We rent cleaning machines to clinics and care homes, and they keep asking for one that does the corridors by itself. So I need a self-driving floor scrubber: it wets and scrubs hard floors, picks the dirty water up again and works while patients walk about. Plan for 2,000 a year. Rental units get knocked into doors, splashed, wiped with disinfectant and run by people who haven't read the instructions. Whatever gets wet or dirty must come out for washing by hand, without tools.

It has to park in a niche 560 mm wide, 620 mm deep and 750 mm high, and weigh no more than 50 kg dry, because two people load it into a van. I want 600 m² an hour with a sensible overlap between lanes, an hour's work from one filling, and three hours on a charge at an average draw of 220 W. Allow for 8 kg of water on board. It charges at the docks we already have, which are made for 25.6 V packs: two contacts 70 mm apart, 130 mm above the floor, with the beacon midway between them. The sites have ramps of 1 in 12, and it must climb them and stay put when it stops there. Protection is IP24.

People will lean on it, so the closed top must take 400 N without breaking or tipping the machine. If it does touch someone, it mustn't push with more than 60 N before it stops. Anyone must be able to stop it at once, and staff must be able to push it out of the way when it's switched off or flat.

# The design

**What the ramps, the water and the lanes ask**

With 8 kg of water the machine weighs 53 kg, so a 1 in 12 ramp pulls back with 520 N × 0.083 = 43 N. A scrubbing head that rests on the floor with 48 N adds up to 24 N at a friction of 0.5. The drive must therefore push with up to 67 N.

A lane 350 mm wide with 50 mm of overlap, at 0.65 m/s, gives 0.30 × 0.65 × 3,600 = 702 m² an hour. Water at 100 mL/min needs 6 litres for an hour.

**Six wheels on uneven ground**

Two fixed drive wheels with a castor behind are the simplest drive. The lean rules them out. The lid's front edge lies 120 mm ahead of the axle, so 400 N there gives 48 N m. Even if the machine's own 441 N were centred 100 mm behind the axle, it would hold only 44 N m. Castors at both ends cure that, but at the foot of a 1 in 12 ramp fixed drive wheels would then hang 7.6 mm above the floor.

So the drive wheels are sprung, with two castors at each end. Each drive wheel sits on a milled 6061 trailing arm and can rise 12 mm and drop 18. The spring gives 22 mm × 6.6 N/mm = 145 N at 49 mm of the 95 mm arm. That is 75 N at the tyre, and the hub motor's weight brings it to about 110 N.

The drive needs 67 N × 0.0825 m = 5.5 N m, and two hub motors give 8 N m rated. Grip needs a friction of 67/220 = 0.30 on an even slope, and more at its foot, where the wheels droop. Two spring-applied brakes of 6 N m together hold 12 / 0.0825 = 145 N on a ramp that asks for 43.

Castors that have swung inward leave little to stand on at the sides: on them alone, I estimate that a lean on the lid's side edge tips the machine from about 270 N. Four acetal skids therefore hang under the base plates, outboard of the castors. Over a ramp's crest the floor can rise under them by 64 × 348 / 412 / 12 = 4.5 mm, so they are 8 mm clear. They meet the floor at a tilt of about 5°. A lean of 400 N then acts 65 mm outside them, with 26 N m. The machine's own weight holds against it with 441 N × 0.176 m = 78 N m, even if it is centred 300 mm up.

**A roller, because discs are too long**

Two scrubbing discs 185 mm across would cover the lane. They would also lengthen the head by 115 mm over a 70 mm roller, and the machine from 553 to 668 mm, past the niche. The roller wins.

Its motor gives 0.3 N m through a 14 to 48 tooth belt, so 1.0 N m. Scrubbing takes 40 N × 0.5 × 0.035 m = 0.7 N m, which leaves the rest for the scraper lip.

The head's body is one aluminium extrusion. It forms the roller's tunnel, a lip that bites 1.5 mm into the pile, the suction duct, and T-slots for a rubber blade and a dust mop. A fan of 12 kPa draws air and water up to the dirty tank. Even a solid column of water to the inlet's mouth, 0.59 m up, would ask for only 5.8 kPa.

**A head that floats and lifts**

Four parallel links of 80 mm let the head follow the floor, and a lengthwise pin lets it roll by 3° each way. A steel block on the left balances the roller motor on the right, so that the roller presses evenly.

A worm gear motor turns a crank under the upper cross pin and lifts the head by 30 mm. The crank needs 48 N × 0.018 m = 0.9 N m and has 3.5. With the crank down, the head can drop a further 5 mm. The worm is self-locking, so a lifted head stays up without power.

**Two base plates and a bridge**

One base plate with a window for the head would be stiffer. But its left strip, 70 to 75 mm above the floor, would stand in the way of the head's end plate, which reaches 79 mm and must slide out sideways. So there are two plates of 5 mm steel, bridged by two bent 3 mm side plates that arch over the head.

Over the arch 36 mm of web remain. If 600 N pressed on one plate in mid-arch, 325 mm from the front castors' contacts and 121 mm from the rear ones', the bending stress would be 53 N m / 648 mm³ = 82 MPa, about a third of the steel's yield strength. The battery lies between the wheels, its underside 70 mm above the floor. A 3 mm aluminium deck closes the frame and carries the electronics.

**Water above electronics**

Tanks low in the chassis would steady the machine, but they couldn't be lifted out from above, and wheels, battery and head fill that space. They stand on top instead, in a moulded pan 132 mm deep with a drain to the floor. The lip of the tank bay hangs 6 mm into this pan, and the cable openings have raised collars, so spilt water goes down the drain.

The clean tank holds 130 × 232 × 244 mm less its corners, 7.1 litres. It is rotation moulded in HDPE, which gives a closed vessel with a hollow handle in one piece. The dirty tank is injection moulded in PP, open at the top for its basket and lid. Its float shuts at about 7.4 litres, so one filling fits.

**The skirt as bumper**

From a creep speed of 0.15 m/s, braking at 1.4 m/s² after 20 ms, the robot needs 11 mm, and the switch needs about 3 mm to react. A thin contact strip has no such travel. The whole skirt therefore slides back by 18 mm on six bushes. Two springs of 0.75 N/mm, fitted 15 mm short, hold it forward with about 22 N, rising to about 50 N at the end.

The skirt can't move forward from rest, so the charging contacts in its stern press firmly on the dock.

**Speed only where the floor is seen**

The two foremost cliff sensors lead the trailing castors' contacts by 63 mm. Stopping from 0.35 m/s takes 51 mm, from 0.65 m/s 164 mm. Above 0.35 m/s the robot therefore runs only over floor that its depth camera has seen. Lidars and ultrasonic sensors watch for obstacles.

The skirt yields by only 18 mm, so the controller holds the robot to 0.15 m/s while a person, a doorway or a blind corner is within 1.2 m. Slowing down to that takes 0.48 s, of which I assume 0.1 s for sensing. Meanwhile someone walking at 1.6 m/s comes 0.77 m nearer and the robot moves 0.22 m, 0.99 m together. Down a wet ramp gravity takes 0.8 of the 1.4 m/s² of braking. There it always keeps to 0.1 m/s, and stops in 2 + 8 = 10 mm.

**Shells and sheet at 2,000 a year**

The large outer shells are injection moulded in PC-ABS, with walls mostly 3 mm thick and at least 1° of draft. Thermoformed skins would need their bosses and ribs bonded on. Most side openings need slides in the moulds. Brackets and plates are laser cut and bent. Pivot pins and spindle are turned stainless steel, because they run wet.

**Power, stopping and cables**

A 25.6 V, 30 Ah lithium iron phosphate pack holds 768 Wh. The stop button on the lid drops the contactor of wheels, roller and fan. Its second contact disables the drivers and cuts pump and lift. A release button opens both brakes from the pack's reserve output: 2 × 7 W at 24 V is 0.6 A of its 1 A.

Cables pass the deck in grommets. Leads from lid and shells above the deck end in two junction blocks on the tank tray, and those to wheels, head and lid have slack.

**Assembly and service**

Arms, front castors, two skids and sensors go on the base plate, the other two skids on the rear plate. The head and its lift are built on the rear plate, which is screwed up under the side plates. Then follow skirt, deck, electronics, tray with pan, shells, tanks and lid. The battery goes in from below.

For washing, the tanks lift out under the lid. Roller, blade and mop slide out through a door in the skirt's left side, after two thumb screws on the door and three on the head's end plate.

**Check against the brief**

- Niche: met, 503 × 553 × 669 mm over trim and stop button, against 560 × 620 × 750.
- Mass: 45 kg against 50, an estimate to be weighed once grips are on. Missed when it is loaded into a van: there are no grips to lift the machine by. Four must be added, fixed to the frame; their places, and their way out past the shells and the sliding skirt, have to be worked out.
- Rate: 702 m² an hour before turns and waiting, which may take up to 14% of the time; to be tested on site. Missed in corridors with many doors: 600 m² takes 2,000 m of lane, and even without turns or waiting only 100 m of that may be crept at 0.15 m/s, or about 60 m at the 0.1 m/s that it keeps to down ramps. Will the buyer accept a lower rate there?
- Filling: met, 71 minutes at 100 mL/min against 60.
- Charge: 768 / 220 = 3.5 hours when new, so three leave a reserve for ageing. At 800 rpm the roller's 0.7 N m takes 59 W before losses, where the 220 W allow it 45; its speed or the fan's power must come down. The draw is to be tested.
- Water: 8 kg is allowed for in the drive; the clean tank holds 7.1.
- Dock: met, with contacts 70 mm apart and 130 mm high, the receiver midway and a 25.6 V pack.
- Ramps: torque and brakes are enough; grip on wet floors is to be tested, and needs stiffer wheel springs if it falls short. At a ramp's foot the floor can fall 7.6 mm away under the roller and the head follows by only 5, so a strip there may be scrubbed poorly; crank and links must let it down 3 mm further.
- IP24: to be tested, above all at the open lidar slot.
- Lean of 400 N: at the lid's side edge, with the castors swung inward, the machine tilts by about 5° until the skids catch it, with 78 N m against 26. This and the strength of the lid are to be tested.
- Touch under 60 N: for a frontal touch at creep speed the springs reach about 44 N after 14 mm; to be tested off centre, where the skirt may bind. At full speed stopping takes 164 mm, so it creeps past people and doorways, which costs some of the rate, and goes slower still down ramps. Still missed when someone comes at it faster than a walk, or from where its sensors can't see them, or walks on into the skirt, whose 18 mm are then gone in 0.01 s; a longer stroke and wider sensing have to be worked out. Missed above the skirt too, where shells and ears need contact sensing that yields while the robot stops. Missed sideways and in reverse, where the skirt doesn't yield and only the contact edge round its foot senses, with a gap at the service door. There too the skirt must yield and trip a switch, yet stay firm on the dock; stroke, springs and room, now under 2 mm to the base plates, have to be worked out.
- Washing without tools: met for tanks, basket, air filter, roller, blade and mop. Missed for the head's housing and drive end, the suction hose and the drip pan, which have to be cleaned in place. The hose needs couplings that can be reached and opened by hand. Head and pan are built in: will the buyer accept wiping them where they are?
- Stop button and pushing when off or flat: provided, to be tested; a head left down adds up to 24 N to the push.
- Disinfectant: not shown. It can crack stressed PC-ABS, polycarbonate and acrylic, so grades must be chosen and tested with the sites' products.
- Knocks into doors: not shown. At 0.65 m/s 53 kg carry 11 J, of which the bumper springs take 0.6; whether the skirt's M4 pillars stand the rest has to be worked out.
- Untrained users: a dirty tank put in backwards keeps the lid open; other mistakes are to be tried out.

A light sideways push at the lid, from about 30 N at the worst castor position, can lift one side's castors before the machine settles on its sprung wheel; the skids end this rocking only at about 5°, when the lid has moved by 60 mm, and the ramps keep them from hanging lower. Whether an unsteady patient keeps their balance then is to be tested; sprung rollers in place of the skids, to catch the tilt sooner, have to be worked out. Other weak spots stay open: the lid has no catch and may spring slightly ajar, so it needs one. Changing the battery means four screws from below. A door bar higher than 8 mm can catch on a skid: how high are those on the buyer's sites?

The model that follows doesn't have the grips, the skirt that yields on all sides, the hose couplings or the lid's catch yet. I hold back its release for these and the other changes named above, and for the buyer's answers on rate, washing and door bars.

design.py (build123d, millimetres) builds the pieces and their assembly, and ends with product, the parts list, where each made piece names the folder of its shop programs. Its other words: bodies: what moves as one, the first standing still; joins: how the copies of a body hold; joints: a tree, each at 0 in the pose drawn; stops: copies that meet at the end of a range; loops: pins that close a linkage; couples: gears, screws, belts and cables; followers: pushed along until they touch; rolls: how it runs on the floor; springs: their two ends; cables: drawn only; order: each copy with the way it comes from, and how far; show: about six seconds of the product at work; along: threaded on before the wire is fixed; carries: the load of its use; yearly: how many are made in a year; spec: the ratings, loads, sizes and flows of such a product; drives: what moves each axis; tools: tool points with their payload. Part 1 of 5:

FILE: design.py
"""Autonomous floor scrubbing robot: two sprung hub wheels, four castors, a lifting roller head and two tanks. The front is -y."""

import functools
import itertools
import math

from build123d import *


# ---- Outer skin. A plan is width, length, front corner radius, rear corner radius and the y of its middle
SKIRT_PLAN, SKIRT_STROKE = (500, 550, 140, 190, -5), 18  # the whole skirt is the bumper: it slides back under the slot liner
NOSE_Y, STERN_Y = SKIRT_PLAN[4] - SKIRT_PLAN[1] / 2, SKIRT_PLAN[4] + SKIRT_PLAN[1] / 2
BASE_PLAN = (SKIRT_PLAN[0], SKIRT_PLAN[1] - SKIRT_STROKE, *SKIRT_PLAN[2:4], SKIRT_PLAN[4] + SKIRT_STROKE / 2)  # all that is rigid lies within the skirt at both ends of its stroke
UPPER_PLAN = (410, 360, 100, 125, 0)
SKIRT_Z, SLOT_Z, DECK_Z, SEAM_Z, UPPER_Z, BAND_Z, TOP_Z = 20, 185, 202, 449, 458, 628, 650
WAIST_ROWS = [(0, (492, 524, 136, 186, 4)), (58, (474, 496, 131, 176, 3)), (128, (446, 442, 118, 156, 1)), (198, (420, 384, 105, 134, 0)), (SEAM_Z - DECK_Z, UPPER_PLAN)]
WALL, THIN, DRAFT = 3, 2.5, 1
LEAN = math.tan(math.radians(DRAFT))
COVE, RIB_COVE = 1.5, 0.7  # inside corners of the mouldings: where two walls meet, and at the roots of ribs and bosses
SHUT_OFF = 3.5  # draft of the faces on which a mould's halves shut, at the door's opening, the pan's notch and the float cage's windows
SHUT_LEAN = math.tan(math.radians(SHUT_OFF))
FLARE = 3  # the upper housing is so much wider a side at its rim
SKIRT_FLANGE, LINER_INSET, LINER_WALL_INSET, TRIM_FLANGE = 34, 4.5, 28, 13
SKIRT_TOP, SKIRT_TONGUE = SLOT_Z - 0.5, 9
# Service door in the skirt's left side, for roller, blade and mop: two sunk thumb screws hold it, and the edges of base and rear plate back its ends
DOOR_FRONT, DOOR_REAR, DOOR_H, DOOR_LOCKS, DOOR_WELL_D = -13, 188, 115, [(15, 90), (75, 90)], 34
DOOR_SCREWS, DOOR_BOSS, DOOR_STRIKE, DOOR_RIB_Z = [(227, 5), (227, 85)], 9, 236, 32
SKIRT_SWITCH = (234, 25)  # it sees a magnet on the door, and opens when the skirt has gone back by 3 or the door is off
SKIRT_MAGNET_Y = SKIRT_SWITCH[1] + 4  # the magnet rests behind the switch's middle, so that its field leaves the switch early in the stroke
# Cover in the back of the middle shell, for fuses, pump and the rear plugs
ACCESS, ACCESS_Z, ACCESS_LAP, ACCESS_GAP, ACCESS_SEAL = (240, 154, 20), 296, 10, 2, 3
ACCESS_SCREWS, ACCESS_TAB_Y, ACCESS_POST, ACCESS_WELL_D = [(60, 0), (-60, 0)], 196, 30, 12
LINER_NOSE, LINER_WING = (30, -205), (260, -60)  # the back wall of the lidar slot
WINDOW, WINDOW_Z, PANE = (86, 56, 12), 579, 2
EAR_Y, EAR_Z, EAR_X, EAR_STEP, EAR_TIP = -134, 582, 150, 212, 248
EAR_ROOT_D, EAR_TIP_D, EAR_WINDOW_D, EAR_LUG = 56, 45, 32, 34
DOME_Y, DOME_Z, DOME_X, DOME_D, DOME_L, DOME_LUG, DOME_TURN = 60, 516, -165, 90, 76, 52, 30
RECESS, RECESS_AT, RECESS_TURN, RECESS_DEEP = (72, 34, 8), (-207, -127, 380), 20, 20
SONAR_Z, SONAR_D, SIDE_SONAR_Y, REAR_SONAR_X = 500, 19, -4, 55  # left and rear sensors and the power button between them
RELEASE_Y = 35  # the button that opens the brakes, behind the left sensor
CONTACT_X, CONTACT_Z = 35, 130  # charging contacts, with the dock sensor between them
SCREEN, SCREEN_Y = (156, 90, 5), 100
STOP_AT, STOP_WELL_D, STOP_WELL = (-150, 68), 44, 8
LID_INSET, LEDGE_INSET, BAND_R = 14.5, 30, 13.3
LID_Z = BAND_Z + THIN
HINGE_X, HINGE_Y, HINGE_Z, HINGE_PITCH, HINGE_DROP, LID_OPEN = 50, 190, 626.5, 30, 22, 90 + DRAFT
HINGE_W, HINGE_NECK, HINGE_PLATE_T, HINGE_PLATE_XS, STAY_EYE_T = 50, 24, 5, (12, -12), 0.8
LID_GRIP, LID_GRIP_Y = (50, 24, 8), -50  # finger notch in the left rim
LID_RIB_XS, LID_RIB_YS, RIB = range(-135, 136, 45), (-125, -80, -35, 8, 50), 1.8
PILOT, BOSS_D = 2.4, 6.5  # for 2.9 tapping screws


def both(*points):
    """Each point and its mirror image about x = 0."""
    return [(side * x, *rest) for x, *rest in points for side in (1, -1)]


def grid(at, dx, dy):
    return [(at[0] + i * dx / 2, at[1] + j * dy / 2) for i in (-1, 1) for j in (-1, 1)]


def circle_of(at, radius, angles):
    return [(at[0] + radius * math.cos(math.radians(a)), at[1] + radius * math.sin(math.radians(a))) for a in angles]


BAND_SCREWS = both((60, -157), (182, -50), (182, 20))
HINGE_SCREWS = both((HINGE_X - HINGE_PITCH / 2, 157), (HINGE_X + HINGE_PITCH / 2, 157))
HINGE_PLATE_HOLES = [*HINGE_PLATE_XS, *[x for x, _ in HINGE_SCREWS]]  # the first two hold the plate while the lid is off
SHELL_SCREWS, SHELL_HOLE = both((182, -55), (178, 102)), 5.2
BRIDGE_Y, BRIDGE_SCREWS, FLOOR_BOSS = -106, [(-90, -122), (0, -122), (90, -122)], 10
DOME_SCREWS = [(-180, -34), (-180, -8)]
# The gates of trim and lid lie on faces that another shell rests on: that one has a shallow pocket for each
TRIM_GATES = [*both((UPPER_PLAN[0] / 2 - TRIM_FLANGE, 0)), *[(0, side * (UPPER_PLAN[1] / 2 - TRIM_FLANGE)) for side in (1, -1)]]
LID_GATE, POCKET_D, POCKET = (0, LID_INSET + THIN - UPPER_PLAN[1] / 2), 8, 0.8
RISER_HOLES, RISER_D, RISER_COLLAR = both((50, -150)), 28, 6  # cable ways into the sensor bay; their collars keep spilt water out
REAR_RISER, REAR_RISER_W = both((44, 157)), 14

CAMERA_AT, CAMERA_TILT, CAMERA_PITCH, CAMERA_FOOT_Z = (-146, 595.5), 30, 45, 563  # middle of its back; it sees the floor from 250 ahead of the nose
TANK_SENSORS = [(-96, 541), (-124, 595)]  # on the back of the sensor bridge: a level sensor for the dirty tank, and a reed switch for the magnet in its lid
TANK_MAGNET_AT, TANK_MAGNET_BOSS = (TANK_SENSORS[1][0], -91), 4

# ---- Chassis
PLATE, BASE_T, BASE_Z = 3, 5, 70
DECK_INSET, EDGE_BREAK = 9, 0.4  # a hand reaches the deck's rim through the lidar's slot
BASE_TOP, DECK_TOP = BASE_Z + BASE_T, DECK_Z + PLATE
WHEEL_D, WHEEL_W, TRACK, AXLE_Y = 165, 42, 340, -45
AXLE_Z, AXLE_D, AXLE_FLAT = WHEEL_D / 2, 16, 7
CASTOR_HOLES, CASTOR_TRAIL, CASTOR_D = 48, 17, 50
CASTORS = both((155, -199), (108, 213))  # as far into the corners as their wheels can swing
SKIDS, SKID_D, SKID_GAP = both((222, -152), (192, 184)), 20, 8  # they catch the machine when someone leans on its side; a ramp's crest takes 4.5 of the gap
ARM_X, ARM_W, ARM_L, PIVOT_Z = 130, 22, 95, 40  # the pivot lies low, so that driving and braking change a tyre's load by only 0.42 of its grip
PIVOT_Y = AXLE_Y - ARM_L
ARM_PIN_D, ARM_BUSH, ARM_BOSS, ARM_UP, ARM_DOWN = 10, 12, 12, 7.7, -10.5  # the wheel rises 12 and drops 18: enough for the foot of a 1 in 8 ramp
ARM_PAD, ARM_POST, ARM_TAIL, ARM_TOP = (49, 18), (123, 134), 158, 85  # from the pivot: the spring's pad, and the hook that lands on the rebound buffer
CLAMP_PITCH, CLAMP_T, CLAMP_HOLE, BUFFER_D, BUFFER_H = 29, 8, 7, 15, 10
CLEVIS_GAP, CLEVIS_SCREWS = ARM_W + 2.8, (-3, 22)
SPRING_D, SPRING_WIRE, SPRING_COILS, SPRING_FREE, SPRING_L, SPRING_GUIDE = 22, 2.8, 13, 86, 64, 46.7  # 110 N on each tyre, 77 at full droop
SPRING_Y, SPRING_Z, TAIL_Y = PIVOT_Y + ARM_PAD[0], PIVOT_Z + ARM_PAD[1], PIVOT_Y + ARM_TAIL
SIDE_X, SIDE_FRONT, SIDE_REAR, ARCH_Z = 111, -177, 216, 166
SIDE_SCREWS, DECK_SCREWS = both((99, -168), (99, 28), (99, 180), (99, 208)), both((133, -108), (133, -40), (133, 60), (133, 195))
PILLARS, PILLAR_L, SKIRT_BUSH = both((92, -236), (228, -60), (70, 251)), 105, (7, 14, 1.5)  # bush: shank, flange and its thickness
BUMPER_Z, BUMPER_X, BUMPER_PIN, BUMPER_SCREWS, EDGE_LEAD = 105, 30, 10, both((25, -224)), (-214, -10)
BUMPER_D, BUMPER_WIRE, BUMPER_COILS, BUMPER_FREE, BUMPER_L = 12, 1, 10, 49, 34  # the pair holds the skirt forward with 23 N, and with 51 N at the end of its stroke
LOCATOR = (14, 1, 9, 5)  # seat of each spring on the skirt: flange, its thickness, spigot and height
BUMPER_WALL = NOSE_Y + WALL + LOCATOR[1] + (BUMPER_Z + BUMPER_D / 2 - SKIRT_Z) * LEAN
BUMPER_Y = BUMPER_WALL + BUMPER_L
HEAD_BAY = (45, 170)  # between base plate and rear plate; the side plates bridge it
BATTERY, BATTERY_Y, BATTERY_PLAY, STRAP_T, PAD_T, PAD_FITTED = (180, 236, 108), -88, 2, 1.5, 3, 2
BATTERY_TOP, BATTERY_SOCKET, SOCKET = BASE_Z + BATTERY[2], (-19, -2), (22, 48, 4)
STRAP_YS, HATCH_YS, STRAP_X = (-118, -52), (-154, -22), 102
STRAP_SCREWS, HATCH_SCREWS = [both(*[(STRAP_X, y) for y in ys]) for ys in (STRAP_YS, HATCH_YS)]
LIDAR_Y, LIDAR_Z, LIDAR_D, LIDAR_PITCH, STAND_X = -229, 160, 35, 48, 63
# The cliff sensors lead the castors' contacts by 63 in front and 31 behind. On a wet floor the robot brakes at 1.4 m/s2 after 20 ms, so they alone stop it from 0.35 m/s,
# and from 0.25 in reverse. It runs faster only over floor that the camera has seen. Near obstacles it creeps at 0.15 m/s, and stops in 14 of the skirt's 18.
CLIFFS, CLIFF_LUG, CLIFF_HOLE = both((122, -245), (209, -194), (149, 227)), 14, 11.5
CLIFF_SCREWS = [(x, y - math.copysign(CLIFF_LUG, y)) for x, y in CLIFFS]
POSTS, POST_W = both((182, -80), (182, 80)), 20
TRAY_Z, TRAY_X, TRAY_EDGE = 312, 165.5, 193
TRAY_TOP = SEAM_Z - WALL
POST_L = TRAY_TOP - PLATE - DECK_TOP

# ---- Cleaning head, about the roller's axis, and its lift. The drive is on the right, the door on the left
ROLLER_D, ROLLER_L, ROLLER_Y, CORE_D, CORE_BORE = 70, 350, 95, 45, 40
ROLLER_Z = ROLLER_D / 2
HEAD_X, HEAD_TOP, HEAD_REAR, HEAD_ROOF, DUCT_TOP = 182, 42, 72.5, 4, 8
# Of the head's 48 N the roller carries 40, sunk about 2 into its pile: blade and mop rise in their T-slots, and the side wipers stay off the floor
BLADE_AT, BLADE_NECK, BLADE_HEAD = (47, -24), 2, 3  # the mouth of its T-slot
BLADE_PAD, BLADE_PAD_FITTED = (5, 8), 6.5  # a strip of soft foam on its back presses it down with 7 N
BLADE_BACK = BLADE_NECK + BLADE_HEAD
MOP_AT, MOP_W, MOP_RIB, MOP_FLOAT = (64, -19), 18, (2.7, 5.2), 4  # it trails the blade by its own weight, and lifts with the head; half widths of its rib
WIPER, WIPER_UP, WIPER_STUDS, PLATE_LOW = (82, 2), 3, both((26, -22), (36, -22)), -28  # side wipers: length and thickness, and their edge over the roller's
END_SCREWS, NOZZLE_AT, NOZZLE_D = [(-41, -9), (-39, 20), (21.5, 37.5)], (-36, 32), 8
NOZZLE_XS, JET_D = [-154 + 44 * k for k in range(8)], 0.6  # 0.7 m/s at 100 mL/min, so that all jets run with the head tilted
ELBOW_DEEP, ELBOW_GAP = 18, 3  # an 8 mm push-in fitting takes so much tube; room for its release collar
WEIGHT, WEIGHT_AT, WEIGHT_SCREWS = (60, 90, 30), (152, 3), [(167, -18), (137, -18)]  # it balances motor and belt about the roll pin
OUTLET_AT, OUTLET_D, PORT_D, PORT_PITCH, PORT_FLANGE, PORT_SPIGOT = (-85, 57), 24, 30, 52, 3, 22
BLOCK, BLOCK_SCREWS, ROLL_AT, ROLL_RANGE = (40, 39.2, 20), grid((0, 0), 26, 20), 53, 3
BEARING_SCREWS = circle_of((0, 0), 20, (90, 210, 330))
BELT_PITCH, BELT_TEETH, BELT_W, SMALL_TEETH, LARGE_TEETH, BELT_CENTRES = 3, 78, 9, 14, 48, 68.57  # HTD 3M
MOTOR_W, MOTOR_L, MOTOR_PITCH = 42, 100, 31  # NEMA 17 face
PULLEY_X, COVER_R, COVER_H, COVER_SCREWS = HEAD_X + PLATE + 1, 28.5, 25, [(-34, 67), (34, 52)]
HEX_AF, HEX_SOCKET, HEX_CONE, DRIVE_PLUG_X, PLUG_PIN = 10, 10.3, 4, 122, (4, 12, 11)  # cross pin: diameter, length, and its place on each plug
YOKE_Z, CARRIER_X, CARRIER_SCREWS = 101, 50, both((22, 0))
PIN_D, LINK_L, LINK_T, LINK_BUSH, LIFT = 8, 80, 5, 10, 30
PIN_ZS = (120, 152)
LINK_ANGLE = math.degrees(math.asin(LIFT / 2 / LINK_L))
SUPPORT_PIN_Y = ROLLER_Y + LINK_L * math.cos(math.radians(LINK_ANGLE))
SUPPORT_Y, SUPPORT_SCREWS = 132, both((63, 181), (63, 208))
CAM_Y, CAM_Z, CAM_D, CAM_T, CAM_THROW = 118, 157, 48, 11.5, 18
CAM_TURN = math.degrees(math.acos((CAM_Z - PIN_ZS[1] + PIN_D) / CAM_THROW))  # here the crank pin meets the cross pin; further back the head floats
LIFT_MOTOR_SCREWS, LIMITS = both((15, CAM_Z + 35), (15, CAM_Z - 13)), both((33, CAM_Z))

# ---- Tanks, and the drip pan that they stand in
BAY, BAY_Y, BAY_LIP = (316, 243, 36), 20, 20  # a lip round the bay hangs into the pan, so that all that is spilt on the shelf goes down the drain
PAN, PAN_Y, PAN_H, PAN_Z, PAN_SCREWS, PAN_PILOT = (330, 261, 30), 18, 132, TRAY_Z + THIN, [(14, -20), (14, 60)], 8
PAN_NOTCH, GUIDE_H = 70, 45  # half width of the notch through which a hand reaches the front plugs; its sill and the guides are so high
GUIDE_YS, GUIDE_PLAY, GUIDE_LOW = (-40, 20, 80), 0.7, 17  # sloped ribs lead each tank home before it meets its spigots
KEY_AT, KEY_D, KEY_H = (-22, 40), 16, 22  # turned round, the dirty tank stands on this peg and the robot's lid stays open
DRAIN_AT, DRAIN_D, DRAIN_WAY = (144, 127), 10, [(166, 165), (163, 196)]  # its hose passes deck and rear plate
DIRTY, DIRTY_AT, DIRTY_Z, DIRTY_H = (170, 230, 32.5), (-71.5, BAY_Y), PAN_Z + 3, 270
INLET_AT, EXHAUST_AT, FLOAT_AT = (-85, 84), (-60, -55), (-110, -55)
INLET_H, EXHAUST_H, BASKET_SEAT, BASKET_D, BASKET_H, HOOD_H = DIRTY_H + 4, DIRTY_H, 200, 84, 62, 24
SEAL, SEAL_GAP, GASKET_T, FILTER_R, FILTER_H = 3, 2.1, 4.5, 32, 22  # the sponge seals and gaskets are squeezed by about a third
FLOAT_SEAT, CAGE_H, CAGE_R, BALL_D = 27, 91, 22, 32  # the ball lies 33 under its seat, out of the draught, and shuts at 7.4 litres, 42 under the inlet's mouth
HANDLE_D, HANDLE_L, BAIL_L, BAIL_T, BAIL_DROP, STUD_D, LID_RIBS = 16, DIRTY[1] + 6.4, 108, 3, 20, 10, (-30, 20)
CLEAN, CLEAN_AT, CLEAN_Z, CLEAN_H, NECK_Y, NECK_D, NECK_H, MOUTH_D = (136, 238, 35), (87.5, BAY_Y), PAN_Z + 6, 250, 79, 60, 14, 50  # 7.1 litres
GRIP, GRIP_Y, GRIP_BAR, GRIP_W = (82, 34), -15, 18, 26  # the clean tank's handle: its opening, and its section
FEED_AT, FEED_HOLE, FEED_PIN, COUPLING_D = (128, 108), 19, 8, 14
BAIL_FOLD = math.degrees(math.asin((CLEAN_Z + CLEAN_H + HANDLE_D / 2 - DIRTY_Z - DIRTY_H + BAIL_DROP) / BAIL_L))  # folded, the bail lies on the clean tank

# ---- Units on the deck and the tray: middle, size and the pitch of the two fixing lugs
COMPUTER = ((-85, -185), (120, 90, 40), 134)
WHEEL_DRIVER = ((85, -185), (130, 90, 31), 144)
FUSE_BLOCK = ((55, 215), (84, 56, 34), 98)
ROLLER_DRIVER = ((-176, 18), (70, 50, 28), 84)  # it lies lengthwise
PUMP = ((-65, 215), (80, 42, 42), 94)
SPEAKER = ((-74, 36), (50, 44, 22), 64)
CONTACTOR = ((183, 25), (40, 44, 50), 54)
DECK_UNITS, LUG_T = (COMPUTER, WHEEL_DRIVER, FUSE_BLOCK, PUMP, SPEAKER, CONTACTOR), 5
UNIT_SCREWS = [(at[0] + side * pitch / 2, at[1]) for at, _, pitch in DECK_UNITS for side in (-1, 1)] + circle_of(ROLLER_DRIVER[0], ROLLER_DRIVER[2] / 2, (90, 270))
# The leads of shells and lid plug into two blocks on the tray. The two outer sockets of each front row are M12 and coded apart, so that the 25.6 V leads fit nowhere else
JUNCTION, JUNCTION_PITCH, JUNCTION_YS, JUNCTION_PORTS, PLUG_H = (84, 36, 18), 98, (-130, 168), [(16 * k, y) for y in (-8, 8) for k in range(-2, 3)], 24
JUNCTION_SCREWS = both(*[(JUNCTION_PITCH / 2, y) for y in JUNCTION_YS])
JUNCTION_LEADS = (["dome", "right ear", "", "left ear", "camera", "recess", "right sonar", "level", "tank", "left sonar"], ["stop", "rear right sonar", "button", "rear left sonar", "release", "", "", "light", "screen"])
LEAD_PLUGS = {name: (x, y + middle) for middle, names in zip(JUNCTION_YS, JUNCTION_LEADS) for name, (x, y) in zip(names, JUNCTION_PORTS) if name}
LARGE_PORTS, LARGE_LEADS = JUNCTION_PORTS[0:5:4], [name for names in JUNCTION_LEADS for name in names[0:5:4]]
PLUGS = {"Lead plug": [at for name, at in LEAD_PLUGS.items() if name not in LARGE_LEADS], "Coded plug": [LEAD_PLUGS[name] for name in LARGE_LEADS]}
FAN_D, FAN_H, FAN_MOUNT, FAN_MOUNTS = 86, 86, 15, circle_of(EXHAUST_AT, 52, (90, 210, 330))
MUFFLER_AT, MUFFLER_D, MUFFLER_LOW, BLOW_Z = (-166, 165), 38, 105, 248  # the fan blows through a hose and the muffler, down at the floor behind the head
BLOW_TURN = math.degrees(math.atan2(MUFFLER_AT[1] - EXHAUST_AT[1], MUFFLER_AT[0] - EXHAUST_AT[0]))
BOARD, BOARD_HOLES, BOARD_LIFT, CONTROL_AT, POWER_AT = (110, 100, 1.6), (100, 90), 10, (55, -62), (55, 52)
BOARD_SCREWS = grid(CONTROL_AT, *BOARD_HOLES) + grid(POWER_AT, *BOARD_HOLES)
# Sockets on the boards, from their middles
CONTROL_PLUGS = {
    **{name: (12 * k - 35, -43) for k, name in enumerate(["computer", "front right cliff", "right corner cliff", "skirt", "front left cliff"])}, "front block": (29, -43),
    "right limit": (-35, 43), "dock sensor": (-22, 43), "rear block": (-5, 43), "water": (12, 43), "left limit": (24, 43),
    **{name: (-49, 12 * k - 30) for k, name in enumerate(["battery bus", "bumper", "rear right cliff", "speaker", "pump", "lift"])},
    "wheel bus": (49, -32), "left corner cliff": (49, -19.5), "rear left cliff": (49, -8), "roller bus": (49, 4.5), "supply": (49, 25.5),
}
POWER_PLUGS = {"battery": (-47, 29), "drive": (8, 43), "dock": (-49, 2), "fan": (49, -8), "coil": (49, -25), "computer": (-35, -43), "control": (-12, -43), "sensors": (10, -43), "stop": (28, -43)}
GROMMET_D = 20
# Where cables pass the deck
GROMMETS = {
    **{f"{side} {name}": (sign * x, y) for side, sign in (("left", 1), ("right", -1)) for name, x, y in (("wheel", 131, -5), ("front cliff", 203, -35), ("rear cliff", 92, 172), ("limit", 33, 119))},
    "dock": (68, 150), "roller": (-166, 108), "lidar": (-35, -122), "water": (-196, 122),
}
CLIP_H, WALL_CLIP_XS, WALL_CLIP_Z, LID_CLIPS = 5.5, (-30, 14, 32), 535, [(-135, 112), (96, 110)]  # the three cables to the lid

LOW = (Align.CENTER, Align.CENTER, Align.MIN)
CLEAR = {3: 3.4, 4: 4.5, 5: 5.5, 6: 6.6}
CLINCH = {3: 4.2, 4: 5.4, 5: 6.4}  # holes for self-clinching nuts


# ---------------------------------------------------------------- features that many pieces use
def outline(plan, inset=0):
    width, length, front, rear, middle = plan
    with BuildSketch(mode=Mode.PRIVATE) as shape:
        with Locations((0, middle)):
            Rectangle(width - 2 * inset, length - 2 * inset)
        fillet(shape.vertices().group_by(Axis.Y)[0], front - inset)
        fillet(shape.vertices().group_by(Axis.Y)[-1], rear - inset)
    return shape.sketch


def rounded(size, at=(0, 0), inset=0):
    with BuildSketch(mode=Mode.PRIVATE) as shape:
        with Locations(at):
            RectangleRounded(size[0] - 2 * inset, size[1] - 2 * inset, size[2] - inset)
    return shape.sketch


def oblong(a, b, radius):
    with BuildSketch(mode=Mode.PRIVATE) as shape:
        SlotCenterPoint(((a[0] + b[0]) / 2, (a[1] + b[1]) / 2), b, 2 * radius)
    return shape.sketch


def profile(*points):
    """A polygon; a third number rounds that corner."""
    with BuildSketch(mode=Mode.PRIVATE) as shape:
        add(Face(Wire.make_polygon([p[:2] for p in points])))
        for x, y, *radius in points:
            if radius and radius[0]:
                fillet(shape.vertices().sort_by_distance((x, y, 0))[0], radius[0])
    return shape.sketch


def strip(t, *points):
    """The section of a sheet t thick along its middle line, bent with an inner radius of t."""
    ways = [(Vector(b) - Vector(a)).normalized() for a, b in zip(points, points[1:])]
    left, right = [], []
    for point, before, after in zip(points, [ways[0], *ways], [*ways, ways[-1]]):
        turn, way = before.cross(after).Z, (before + after) / (1 + before.dot(after))
        for side, sign in ((left, 1), (right, -1)):
            side.append((point[0] - sign * way.Y * t / 2, point[1] + sign * way.X * t / 2, abs(turn) > 0.5 and (t if turn * sign > 0 else 2 * t)))
    return profile(*right, *left[::-1])


def pull(sketch, plane, start, end, mode=Mode.ADD):
    """Extrudes a sketch on a plane between two heights over it."""
    return extrude(plane.offset(start) * sketch, amount=end - start, dir=plane.z_dir, mode=mode)


def cut(sketch, plane, start, end):
    return pull(sketch, plane, start, end, Mode.SUBTRACT)


def tapered(sketch, wide, narrow, draft=DRAFT, mode=Mode.ADD):
    """A drafted extrusion that has the sketch's size at the height wide."""
    face = sketch.face().moved(Pos(0, 0, wide))
    face = face if face.normal_at().Z * (narrow - wide) > 0 else -face
    return extrude(face, amount=abs(narrow - wide), taper=draft, mode=mode)


def rounds(plane, points, d, start, end, mode=Mode.ADD):
    with Locations(*[plane.location * Pos(x, y, start) for x, y in points]):
        Cylinder(d / 2, end - start, align=LOW, mode=mode)


def holes(plane, points, d, start, end):
    rounds(plane, points, d, start, end, Mode.SUBTRACT)


def spun(*points, at=(0, 0), mode=Mode.ADD):
    """Revolves a profile of (radius, height) about an upright axis."""
    return revolve(Pos(*at) * (Plane.XZ * profile(*points)), Axis((*at, 0), (0, 0, 1)), mode=mode)


def bosses(points, d, root, tip, mode=Mode.ADD):
    for at in points:
        spun((0, root), (d / 2 + abs(tip - root) * LEAN, root), (d / 2, tip), (0, tip), at=at, mode=mode)


def coved_bosses(points, d, root, tip, cove=RIB_COVE, edge=0):
    """Bosses with a round root, and at will a round tip; their foot is sunk in the wall."""
    radius, sunk = d / 2 + abs(tip - root) * LEAN, root - math.copysign(0.2, tip - root)
    boss = spun((0, sunk), (radius + cove + 0.1, sunk), (radius + cove + 0.1, root), (radius, root, cove), (d / 2, tip, edge), (0, tip), mode=Mode.PRIVATE)
    with Locations(*points):
        add(boss)


def level(part, z):
    """Its largest flat face at that height."""
    return part.faces().filter_by(Plane.XY).filter_by_position(Axis.Z, z - 0.01, z + 0.01).sort_by(SortBy.AREA)[-1]


def pilots(points, mouth, floor, mode=Mode.SUBTRACT):
    """Cored holes for tapping screws."""
    for at in points:
        spun((0, mouth), (PILOT / 2 + 0.05, mouth), (PILOT / 2 + 0.05 - abs(floor - mouth) * LEAN * 0.55, floor), (0, floor), at=at, mode=mode)


def brick(x0, x1, y0, y1, z0, z1, mode=Mode.ADD):
    with Locations(((x0 + x1) / 2, (y0 + y1) / 2, (z0 + z1) / 2)):
        Box(abs(x1 - x0), abs(y1 - y0), abs(z1 - z0), mode=mode)


def hexagon(af, start, end, mode=Mode.ADD):
    pull(profile(*circle_of((0, 0), af / math.sqrt(3), range(0, 360, 60))), TOP, start, end, mode)


def shifted(points, origin):
    return [(x - origin[0], y - origin[1]) for x, y in points]


TOP, SIDE, FRONT, CENTRE = Plane.XY, Plane.YZ, Plane.XZ, [(0, 0)]  # SIDE has y, z and looks to +x; FRONT has x, z and looks to -y


def wall_plane(way, z):
    """The outside of the upper housing's flat wall that looks that way, at height z over its floor."""
    reach = abs(way[0]) * UPPER_PLAN[0] / 2 + abs(way[1]) * UPPER_PLAN[1] / 2 + FLARE - (BAND_Z - UPPER_Z - z) * LEAN
    return Plane((way[0] * reach, way[1] * reach, z), x_dir=(-way[1], way[0], 0), z_dir=(*way, -LEAN))


WINDOW_PLANE = wall_plane((0, -1), WINDOW_Z - UPPER_Z)
HINGE_PLANE = wall_plane((0, 1), HINGE_Z - HINGE_DROP - UPPER_Z)
SONAR_PLACES = [wall_plane((side, 0), SONAR_Z - UPPER_Z).location * Pos(side * SIDE_SONAR_Y, 0) for side in (1, -1)]
SONAR_PLACES += [wall_plane((0, 1), SONAR_Z - UPPER_Z).location * Pos(side * REAR_SONAR_X, 0) for side in (1, -1)]
BUTTON_PLACE = wall_plane((0, 1), SONAR_Z - UPPER_Z).location
RELEASE_PLACE = wall_plane((1, 0), SONAR_Z - UPPER_Z).location * Pos(RELEASE_Y, 0)
CONTACT_PLANE = Plane((0, STERN_Y - (CONTACT_Z - SKIRT_Z) * LEAN, CONTACT_Z - SKIRT_Z), x_dir=(-1, 0, 0), z_dir=(0, 1, LEAN))
DOOR_PLANE = Plane((SKIRT_PLAN[0] / 2, 0, 0), x_dir=(0, 1, 0), z_dir=(1, 0, 0))
ACCESS_PLANE = Plane((0, ACCESS_TAB_Y + ACCESS_POST, ACCESS_Z - DECK_Z), x_dir=(-1, 0, 0), z_dir=(0, 1, 0))  # on the ends of the cover's posts
CAMERA_PLANE = Plane((0, CAMERA_AT[0] - BRIDGE_Y, CAMERA_AT[1] - CAMERA_FOOT_Z), x_dir=(1, 0, 0), z_dir=(0, *circle_of((0, 0), -1, [CAMERA_TILT])[0]))
RECESS_WAY = (-math.cos(math.radians(RECESS_TURN)), -math.sin(math.radians(RECESS_TURN)), 0)
RECESS_PLANE = Plane(Vector(RECESS_AT) - (0, 0, DECK_Z), x_dir=(-RECESS_WAY[1], RECESS_WAY[0], 0), z_dir=RECESS_WAY)
EAR_LUGS, DOME_LUGS = circle_of((0, 0), EAR_LUG, (90, 270)), circle_of((0, 0), DOME_LUG, (DOME_TURN, DOME_TURN + 180))


# ---------------------------------------------------------------- shells
@functools.cache
def skirt_body(wall=0):
    with BuildPart() as body:
        tapered(outline(SKIRT_PLAN, wall), 0, SKIRT_TOP - SKIRT_Z - wall)
        fillet(body.edges().group_by(Axis.Z)[-1], 1 if wall else 2)
    return body.part


def door_opening(gap=0):
    front, rear, top = DOOR_FRONT + gap, DOOR_REAR - gap, DOOR_H - gap
    lean = (top + 2) * SHUT_LEAN
    return profile((front, -2), (rear, -2), (rear - lean, top, 10 - gap), (front + lean, top, 10 - gap))


def skirt_holes(start, end, mode):
    """For the charging contacts and the dock sensor."""
    rounds(FRONT, both((CONTACT_X, CONTACT_Z - SKIRT_Z)), CLEAR[6], start, end, mode)
    rounds(FRONT, [(0, CONTACT_Z - SKIRT_Z)], SONAR_D + 0.2, start, end, mode)


def make_skirt():
    top = SKIRT_TOP - SKIRT_Z
    under, play = top - WALL, 0.3
    with BuildPart() as skirt:
        add(skirt_body())
        add(skirt_body(WALL), mode=Mode.SUBTRACT)
        cut(outline(SKIRT_PLAN, SKIRT_FLANGE), TOP, under, top)
        for x, y in PILLARS:
            pull(oblong((x, y), (x, y - SKIRT_STROKE), SKIRT_TONGUE), TOP, under, top)
        cut(oblong((0, LIDAR_Y - SKIRT_STROKE), (0, 0), LIDAR_D / 2 + 1.5), TOP, under, top)
        for x, y in PILLARS:
            cut(oblong((x, y - play), (x, y + play - SKIRT_STROKE), SKIRT_BUSH[0] / 2 + play), TOP, under, top)  # the slots' ends are its stops
        bosses(DOOR_SCREWS, BOSS_D, under, under - DOOR_BOSS)
        pilots(DOOR_SCREWS, under - DOOR_BOSS, under)
        cut(door_opening(), DOOR_PLANE, -50, 1)
        skirt_holes(-300, -250, Mode.SUBTRACT)
    return skirt.part


def wells(points, d, floor, top, mode, wall=0):
    """Pockets that sink the heads of screws, or the cups round them."""
    for at in points:
        spun((0, floor - wall), (d / 2 + wall, floor - wall, COVE + wall), (d / 2 + wall + (top - floor + wall) * LEAN, top), (0, top), at=at, mode=mode)


def well_roots(part, points, d, inside):
    """Where those cups meet the inside of the shell."""
    return [edge for edge in part.edges() if min(math.dist(tuple(edge @ 0.5)[:2], at) for at in points) < d / 2 + THIN + 1 and inside.distance_to(edge @ 0.5) < 0.01]


DOOR_FLOOR = DOOR_STRIKE + THIN - SKIRT_PLAN[0] / 2


def make_service_door():
    place = DOOR_PLANE.location.inverse()
    with BuildPart() as door:
        add(skirt_body().moved(place))
        add(skirt_body(WALL).moved(place), mode=Mode.SUBTRACT)
        tapered(rounded((DOOR_REAR - DOOR_FRONT - 30, RIB, 0.8), ((DOOR_FRONT + DOOR_REAR) / 2, DOOR_RIB_Z)), -1, -38, 0.5)
        add(skirt_body(WALL + 8).moved(place), mode=Mode.SUBTRACT)
        add(skirt_body().moved(place), mode=Mode.INTERSECT)
        tapered(door_opening(0.3), -40, 1, mode=Mode.INTERSECT)
        inside = skirt_body(WALL).moved(place).shell()
        fillet([edge for edge in door.edges() if abs(edge.center().Y - DOOR_RIB_Z) < RIB and inside.distance_to(edge @ 0.5) < 0.01], RIB_COVE)
        wells(DOOR_LOCKS, DOOR_WELL_D, DOOR_FLOOR, -WALL - 0.5, Mode.ADD, THIN)
        fillet(well_roots(door, DOOR_LOCKS, DOOR_WELL_D, inside), COVE)
        wells(DOOR_LOCKS, DOOR_WELL_D, DOOR_FLOOR, 0, Mode.SUBTRACT)
        holes(TOP, DOOR_LOCKS, CLEAR[4], DOOR_FLOOR - THIN, DOOR_FLOOR)
    return door.part


DOOR_BRACKET_Z, DOOR_BRACKET_T = SKIRT_TOP - WALL - DOOR_BOSS, 1.5


def make_door_bracket():
    t, low = DOOR_BRACKET_T, SKIRT_Z + DOOR_LOCKS[0][1] - 14 - DOOR_BRACKET_Z  # its origin lies on top of the face that the door is screwed to
    (x, front), (_, rear) = DOOR_SCREWS
    face = Plane((0, 0, SKIRT_Z - DOOR_BRACKET_Z), x_dir=(0, 1, 0), z_dir=(1, 0, 0))
    with BuildPart() as bracket:
        pull(strip(t, (x - 6 - DOOR_STRIKE, -t / 2), (-t / 2, -t / 2), (-t / 2, low)), FRONT, -rear - 10, 10 - front)
        holes(TOP, shifted(DOOR_SCREWS, (DOOR_STRIKE, 0)), CLEAR[3], -t, 0)
        holes(face, DOOR_LOCKS, CLINCH[4], -t, 0)
    return bracket.part


def liner_wall(inset):
    """The plan of the slot's back wall: a wedge in front leaves the lidar its fan."""
    (x0, y0), (x1, y1) = LINER_NOSE, LINER_WING
    wedge = profile((x0, y0 + inset, 60 - inset), (x1, y1 + inset), (x1, 300), (-x1, 300), (-x1, y1 + inset), (-x0, y0 + inset, 60 - inset))
    with BuildSketch(mode=Mode.PRIVATE) as shape:
        add(outline(BASE_PLAN, LINER_WALL_INSET + inset))
        add(wedge, mode=Mode.INTERSECT)
        fillet([v for v in shape.vertices() if abs(v.X) > 200 and v.Y < 0], 30 - inset)
    return shape.sketch


def make_slot_liner():
    high = DECK_Z - SLOT_Z - 0.5
    with BuildPart() as liner:
        pull(outline(BASE_PLAN, LINER_INSET), TOP, 0, THIN)
        tapered(liner_wall(0), THIN, high)
        fillet(level(liner, THIN).inner_wires()[0].edges(), COVE)
        tapered(liner_wall(THIN), high, 0, mode=Mode.SUBTRACT)
        holes(TOP, PILLARS, CLEAR[4], 0, THIN)
        holes(TOP, [(0, LIDAR_Y)], LIDAR_D + 3, 0, THIN)
    return liner.part


@functools.cache
def waist_body(wall=0):
    with BuildPart() as body:
        loft([TOP.offset(z) * outline(plan, wall) for z, plan in WAIST_ROWS])
        if wall >= WALL:
            split(bisect_by=TOP.offset(SEAM_Z - DECK_Z - WALL), keep=Keep.BOTTOM)
    return body.part


def shelf_holes(start, end):
    """The ways for screws and cables, in each shelf of the shells."""
    cut(oblong(*REAR_RISER, REAR_RISER_W / 2), TOP, start, end)
    holes(TOP, RISER_HOLES, RISER_D, start, end)
    holes(TOP, SHELL_SCREWS, SHELL_HOLE, start, end)


RECESS_MOUTH = rounded((67, *RECESS[1:]), (RECESS_AT[1] + 3, RECESS_AT[2] - DECK_Z))  # as its slide sees it
BAY_ROOM = THIN + 1.5  # round the lip of the upper housing


def make_middle_shell():
    top = SEAM_Z - DECK_Z
    with BuildPart() as shell:
        add(waist_body())
        add(waist_body(WALL), mode=Mode.SUBTRACT)
        fillet(level(shell, top - WALL).edges(), COVE)
        cut(rounded(BAY, (0, BAY_Y), -BAY_ROOM), TOP, top - WALL, top)
        shelf_holes(top - WALL, top)
        holes(TOP, POSTS, 13, top - WALL, top)
        cut(RECESS_MOUTH, SIDE, -300, -170)
        cut(rounded(ACCESS), ACCESS_PLANE, -ACCESS_DEEP, ACCESS_DEEP)
    return shell.part


ACCESS_DEEP = 60  # the shell's back lies within this of the posts' ends


def over_waist(wall):
    """The middle shell's shape, so much smaller, as the rear cover sees it."""
    return waist_body(wall).moved(ACCESS_PLANE.location.inverse())


def make_rear_cover():
    with BuildPart() as cover:
        pull(rounded(ACCESS, inset=-ACCESS_LAP), TOP, -ACCESS_DEEP, ACCESS_DEEP)
        add(over_waist(-ACCESS_GAP), mode=Mode.SUBTRACT)
        wells(ACCESS_SCREWS, ACCESS_WELL_D, THIN, ACCESS_DEEP, Mode.ADD, THIN)
        fillet(well_roots(cover, ACCESS_SCREWS, ACCESS_WELL_D, over_waist(-ACCESS_GAP).shell()), COVE)
        add(over_waist(-ACCESS_GAP - WALL), mode=Mode.INTERSECT)
        wells(ACCESS_SCREWS, ACCESS_WELL_D, THIN, ACCESS_DEEP, Mode.SUBTRACT)
        holes(TOP, ACCESS_SCREWS, CLEAR[4], 0, THIN)
    return cover.part


def make_recess_cup():
    with BuildPart() as cup:
        tapered(rounded(RECESS, inset=-THIN - 0.2), 4, -RECESS_DEEP - THIN)
        fillet(cup.edges().group_by(Axis.Z)[0], COVE + THIN)
        tapered(rounded(RECESS, inset=-0.2), 4, -RECESS_DEEP, mode=Mode.SUBTRACT)
        fillet(level(cup, -RECESS_DEEP).edges(), COVE)
        cut(rounded((20, 10, 3)), TOP, -RECESS_DEEP - THIN, 0)
        add(waist_body(WALL + 0.1).moved(RECESS_PLANE.location.inverse()), mode=Mode.INTERSECT)  # its rim follows the shell
    return cup.part


def make_seam_trim():
    high = UPPER_Z - SEAM_Z
    with BuildPart() as trim:
        tapered(outline(UPPER_PLAN, 1), 0, high)
        tapered(outline(UPPER_PLAN, 1 + THIN), 0, high - THIN, mode=Mode.SUBTRACT)
        fillet(level(trim, high - THIN).edges(), COVE)
        cut(outline(UPPER_PLAN, TRIM_FLANGE), TOP, 0, high)
        for x, y in SHELL_SCREWS:
            pull(oblong((x, y), (x * 1.1, y), 8) & outline(UPPER_PLAN, 2), TOP, high - THIN, high)
        coved_bosses(SHELL_SCREWS, 9, high - THIN, 0)
        bosses(SHELL_SCREWS, SHELL_HOLE, 0, high, Mode.SUBTRACT)
    return trim.part


@functools.cache
def upper_body(wall=0):
    with BuildPart() as body:
        tapered(outline(UPPER_PLAN, wall - FLARE), BAND_Z - UPPER_Z, wall)
        fillet(body.edges().group_by(Axis.Z)[0], COVE)
    return body.part


@functools.cache
def upper_openings(way):
    """What the side core that draws that way leaves open in the upper housing."""
    sonar_z, top = SONAR_Z - UPPER_Z, BAND_Z - UPPER_Z
    with BuildPart() as pins:
        if way == "-Y":
            pull(rounded(WINDOW, (0, WINDOW_Z - UPPER_Z), 4), FRONT, 170, 260)
            extrude(WINDOW_PLANE.offset(0.5 - PANE) * rounded(WINDOW, inset=-0.3), amount=80, dir=(0, -1, 0))
        elif way == "+Y":
            rounds(FRONT, [(0, sonar_z), *both((REAR_SONAR_X, sonar_z))], SONAR_D + 0.2, -260, -170)
            rounds(FRONT, [(x, HINGE_PLANE.origin.Z) for x in HINGE_PLATE_HOLES], CLEAR[4], -260, -170)
            for at in both((HINGE_X, top)):
                pull(rounded((HINGE_NECK + 3, 7, 1), at), FRONT, -260, -170)  # the hinges' arms pass over the rim
        else:
            plane = SIDE if way == "+X" else SIDE.offset(-430)
            rounds(plane, [(EAR_Y, EAR_Z - UPPER_Z)], EAR_ROOT_D + 0.4, 150, 280)
            rounds(plane, [(SIDE_SONAR_Y, sonar_z)], SONAR_D + 0.2, 150, 280)
            if way == "-X":
                rounds(plane, [(DOME_Y, DOME_Z - UPPER_Z)], DOME_D + 0.4, 150, 280)
            else:
                pull(rounded(LID_GRIP, (LID_GRIP_Y, top)), plane, 150, 280)
                rounds(plane, [(RELEASE_Y, sonar_z)], SONAR_D + 0.2, 150, 280)
    return pins.part


def bay_funnel(wall, mode):
    tapered(rounded(BAY, (0, BAY_Y), -wall - (BAY_LIP + WALL) * LEAN), WALL, -BAY_LIP, mode=mode)


def make_upper_housing():
    collar = WALL + RISER_COLLAR
    with BuildPart() as housing:
        add(upper_body())
        add(upper_body(WALL), mode=Mode.SUBTRACT)
        bay_funnel(THIN, Mode.ADD)
        fillet(level(housing, 0).inner_wires()[0].edges(), COVE)
        tapered(rounded((2 * PAN_NOTCH + 20, RIB, 0.8), (0, BAY_Y - BAY[1] / 2 - THIN)), WALL, collar)  # it leads water past the pan's notch
        tapered(oblong(*REAR_RISER, REAR_RISER_W / 2 + 2.4), WALL, collar)
        bosses(RISER_HOLES, RISER_D + 4.6, WALL, collar)
        bosses(BRIDGE_SCREWS + DOME_SCREWS, BOSS_D, WALL, WALL + FLOOR_BOSS)
        fillet([edge for root in level(housing, WALL).inner_wires() for edge in root.edges()], RIB_COVE)
        bay_funnel(0, Mode.SUBTRACT)
        shelf_holes(0, WALL)
        tapered(oblong(*REAR_RISER, REAR_RISER_W / 2 + 0.3), collar, 0, mode=Mode.SUBTRACT)
        holes(TOP, TRIM_GATES, POCKET_D, 0, POCKET)
        for way in ("-Y", "+Y", "+X", "-X"):
            add(upper_openings(way), mode=Mode.SUBTRACT)
        for at in RISER_HOLES:
            spun((0, 0), (RISER_D / 2 + 0.1, 0), (RISER_D / 2 + 0.3, collar), (0, collar), at=at, mode=Mode.SUBTRACT)
        pilots(BRIDGE_SCREWS + DOME_SCREWS, WALL + FLOOR_BOSS, WALL)
    return housing.part


def make_front_window():
    with BuildPart() as window:
        pull(rounded(WINDOW), TOP, 0, PANE)
    return window.part


def lugs(points):
    """Two lugs with bosses at the open end of a cup that goes in from inside."""
    pull(oblong(*points, 5), TOP, 0, THIN)
    bosses(points, BOSS_D, THIN, 9)
    holes(TOP, points, PILOT, 0, 9)


def ear_body(wall, mode):
    step, tip, root_r, tip_r = EAR_STEP - EAR_X - wall, EAR_TIP - EAR_X - (WALL if wall else 0), EAR_ROOT_D / 2 - wall, EAR_TIP_D / 2 - wall
    spun((0, 0), (root_r, 0), (root_r - 0.8, step, 1 if wall else 3), (tip_r + 0.2, step, 2 if wall else 1), (tip_r - 0.3, tip, 4 - wall), (0, tip), mode=mode)


def make_ear():
    tip = EAR_TIP - EAR_X
    with BuildPart() as ear:
        lugs(EAR_LUGS)
        ear_body(0, Mode.ADD)
        ear_body(THIN, Mode.SUBTRACT)
        holes(TOP, CENTRE, EAR_WINDOW_D - 10, tip - WALL, tip)
        holes(TOP, CENTRE, EAR_WINDOW_D + 0.4, tip - PANE + 0.5, tip)
    return ear.part


def make_ear_window():
    with BuildPart() as window:
        rounds(TOP, CENTRE, EAR_WINDOW_D, 0, PANE)
    return window.part


def dome_body(wall, mode):
    radius = DOME_D / 2 - wall
    spun((0, 0), (radius, 0), (radius - 1, DOME_L - wall, radius - 4), (0, DOME_L - wall), mode=mode)


def make_dome_window():
    with BuildPart() as dome:
        lugs(DOME_LUGS)
        dome_body(0, Mode.ADD)
        dome_body(2, Mode.SUBTRACT)
    return dome.part


def around(plan, *points):
    """Sweeps a profile of (inset, height) round a plan."""
    place = Plane((-plan[0] / 2, 0, 0), x_dir=(1, 0, 0), z_dir=(0, -1, 0))
    return sweep(place * profile(*points), outline(plan).face().outer_wire())


BAND_H, BAND_RIM, BAND_BACK = TOP_Z - 2 - BAND_Z, -FLARE - 0.5, LID_INSET - 1
BAND_ARCH = [(BAND_RIM + THIN, 0), (BAND_RIM + THIN + 0.4, BAND_H - THIN, 10), (BAND_BACK - THIN, BAND_H - THIN, COVE), (BAND_BACK - THIN + 0.4, 0)]
BAND_COVE = [(BAND_BACK + 2.6, THIN), (BAND_BACK + 2, THIN - 0.3), (BAND_BACK + 0.4, THIN - 0.3, COVE)]  # sunk into the ledge, so that the lid's rim clears it


def make_light_band():
    with BuildPart() as band:
        around(UPPER_PLAN, (BAND_RIM, 0), *BAND_ARCH, (LEDGE_INSET, 0), (LEDGE_INSET, THIN), *BAND_COVE, (BAND_BACK, BAND_H, 1), (BAND_RIM + 0.4, BAND_H, BAND_R))
        holes(TOP, BAND_SCREWS + HINGE_SCREWS, CLEAR[3], 0, THIN)
        cut(rounded((2 * POCKET_D, 5.6, 1), LID_GATE), TOP, THIN - POCKET, THIN + COVE)
    return band.part


def lid_pockets(under):
    """The rooms between the lid's ribs, and the large one behind them, within its rim."""
    xs, ys = [-UPPER_PLAN[0] / 2, *LID_RIB_XS, UPPER_PLAN[0] / 2], [-UPPER_PLAN[1] / 2, *LID_RIB_YS]
    cells = [*itertools.product(itertools.pairwise(xs), itertools.pairwise(ys)), ((xs[0], xs[-1]), (ys[-1], UPPER_PLAN[1] / 2))]
    tip = RIB - 2 * under * math.tan(math.radians(0.5))
    with BuildPart(mode=Mode.PRIVATE) as room:
        tapered(outline(UPPER_PLAN, LID_INSET + THIN), 0, under)
        fillet(room.edges().group_by(Axis.Z)[-1], COVE)
    with BuildPart(mode=Mode.PRIVATE) as pockets:
        add([tapered(rounded((x1 - x0 - tip, y1 - y0 - tip, 1), ((x0 + x1) / 2, (y0 + y1) / 2)), 0, under, 0.5, Mode.PRIVATE) for (x0, x1), (y0, y1) in cells])
        fillet(pockets.edges().group_by(Axis.Z)[-1], RIB_COVE)
        add(room.part, mode=Mode.INTERSECT)
    return pockets.part

def make_lid():
    high = TOP_Z - LID_Z
    under, well = high - WALL, high - STOP_WELL
    with BuildPart() as lid:
        tapered(outline(UPPER_PLAN, LID_INSET), 0, high)
        fillet(lid.edges().group_by(Axis.Z)[-1], 2)
        add(lid_pockets(under), mode=Mode.SUBTRACT)
        coved_bosses([STOP_AT], STOP_WELL_D + 2 * WALL, under, well - WALL, COVE, COVE + WALL)
        spun((0, well), (STOP_WELL_D / 2 - 0.5, well, COVE), (STOP_WELL_D / 2, high), (0, high), at=STOP_AT, mode=Mode.SUBTRACT)
        holes(TOP, [STOP_AT], 16.2, 0, high)  # 16 mm panel hole, IEC 60947-5-1
        cut(rounded(SCREEN, (0, SCREEN_Y), -0.4), TOP, high - 1.5, high)
        cut(rounded(SCREEN, (0, SCREEN_Y), 4), TOP, under, high)
        coved_bosses(BAND_SCREWS + HINGE_SCREWS, BOSS_D - 0.5, under, 0)
        for x, y in HINGE_SCREWS:
            tapered(rounded((RIB, 21, 0.8), (x, y - 3)), under, 0)  # these carry the hinges' torque to the rim
        pilots(BAND_SCREWS + HINGE_SCREWS, 0, under)
    return lid.part


def make_hinge_plate():
    with BuildPart() as plate:
        pull(rounded((2 * HINGE_X + HINGE_PITCH + 16, 30, 4)), TOP, 0, HINGE_PLATE_T)
        holes(TOP, [(x, 0) for x in HINGE_PLATE_HOLES], 4, 0, HINGE_PLATE_T)
    return plate.part


def make_sensor_bridge():
    t, base = 2, UPPER_Z + WALL + FLOOR_BOSS  # its origin lies under the back of the web
    top, ear_y, ear_z = BAND_Z - 5 - base, EAR_Y - BRIDGE_Y, EAR_Z - base
    x = EAR_X - t / 2
    with BuildPart() as bridge:
        pull(strip(t, (-x, -52), (-x, -t / 2), (x, -t / 2), (x, -52)), TOP, ear_z - 41, top)
        pull(strip(t, (-26, t / 2), (-t / 2, t / 2), (-t / 2, top)), SIDE, -110, 110)
        holes(TOP, shifted(BRIDGE_SCREWS, (0, BRIDGE_Y)), CLEAR[3], 0, t)
        holes(SIDE, [(ear_y, ear_z)], 24, -EAR_X, EAR_X)
        holes(SIDE, [(ear_y + u, ear_z + v) for u, v in EAR_LUGS], CLEAR[3], -EAR_X, EAR_X)
        holes(FRONT, both((CAMERA_PITCH / 2, CAMERA_FOOT_Z - base)), CLEAR[4], 0, t)
        holes(FRONT, shifted(TANK_SENSORS, (0, base)), 12, 0, t)  # their plugs pass these
    return bridge.part


def make_camera_bracket():
    t = 2  # its origin lies on the back of the bridge's web, between the screws
    top, knee = [(p.Y, p.Z) for p in (CAMERA_PLANE.from_local_coords((0, v, -t / 2)) for v in (16, -20))]
    with BuildPart() as bracket:
        pull(strip(t, top, knee, (-1.5 * t, knee[1]), (-1.5 * t, -9)), SIDE, -32, 32)
        holes(CAMERA_PLANE, both((CAMERA_PITCH / 2, 0)), CLEAR[4], -t, 0)
        holes(CAMERA_PLANE, CENTRE, 16, -t, 0)
        holes(FRONT, both((CAMERA_PITCH / 2, 0)), CLINCH[4], t, 2 * t)
    return bracket.part


def make_dome_bracket():
    t, base = 2, UPPER_Z + WALL + FLOOR_BOSS  # its origin lies under the face that the dome sits on
    z, front = DOME_Z - base, DOME_SCREWS[0][1] - 10
    with BuildPart() as bracket:
        pull(strip(t, (-23, t / 2), (t / 2, t / 2), (t / 2, 30)), FRONT, -2, -front)
        pull(profile((front, 6), (DOME_Y + 54, 6, 6), (DOME_Y + 54, z + 36, 20), (DOME_Y - 54, z + 36, 6), (front, 30)), SIDE, 0, t)
        holes(TOP, shifted(DOME_SCREWS, (DOME_X, 0)), CLEAR[3], 0, t)
        holes(SIDE, [(DOME_Y - u, z + v) for u, v in DOME_LUGS] + grid((DOME_Y, z), SCANNER_PITCH, SCANNER_PITCH), CLEAR[3], 0, t)
        cut(oblong((DOME_Y - 30, z), (DOME_Y, z), 8), SIDE, 0, t)  # the lidar's angled plug
    return bracket.part


CONTACT = [(2.3, -16), (3, -15.3), (3, 0), (12, 0), (12, 1.5), (11, 2.5)]  # M6 stud


def make_charge_contact():
    with BuildPart() as contact:
        spun((0, CONTACT[0][1]), *CONTACT, (0, CONTACT[-1][1]))
    return contact.part


# ---------------------------------------------------------------- chassis
def chassis_plate(start, end):
    """The part of the chassis' outline between two values of y."""
    with BuildSketch(mode=Mode.PRIVATE) as shape:
        add(outline(BASE_PLAN, 5.5))
        add(profile((-300, start), (300, start), (300, end), (-300, end)), mode=Mode.INTERSECT)
        fillet([v for v in shape.vertices() if min(abs(v.Y - start), abs(v.Y - end)) < 0.01], 3)
    pull(shape.sketch, TOP, 0, BASE_T)


def castor_screws(castors):
    return [p for at in castors for p in grid(at, CASTOR_HOLES, CASTOR_HOLES)]
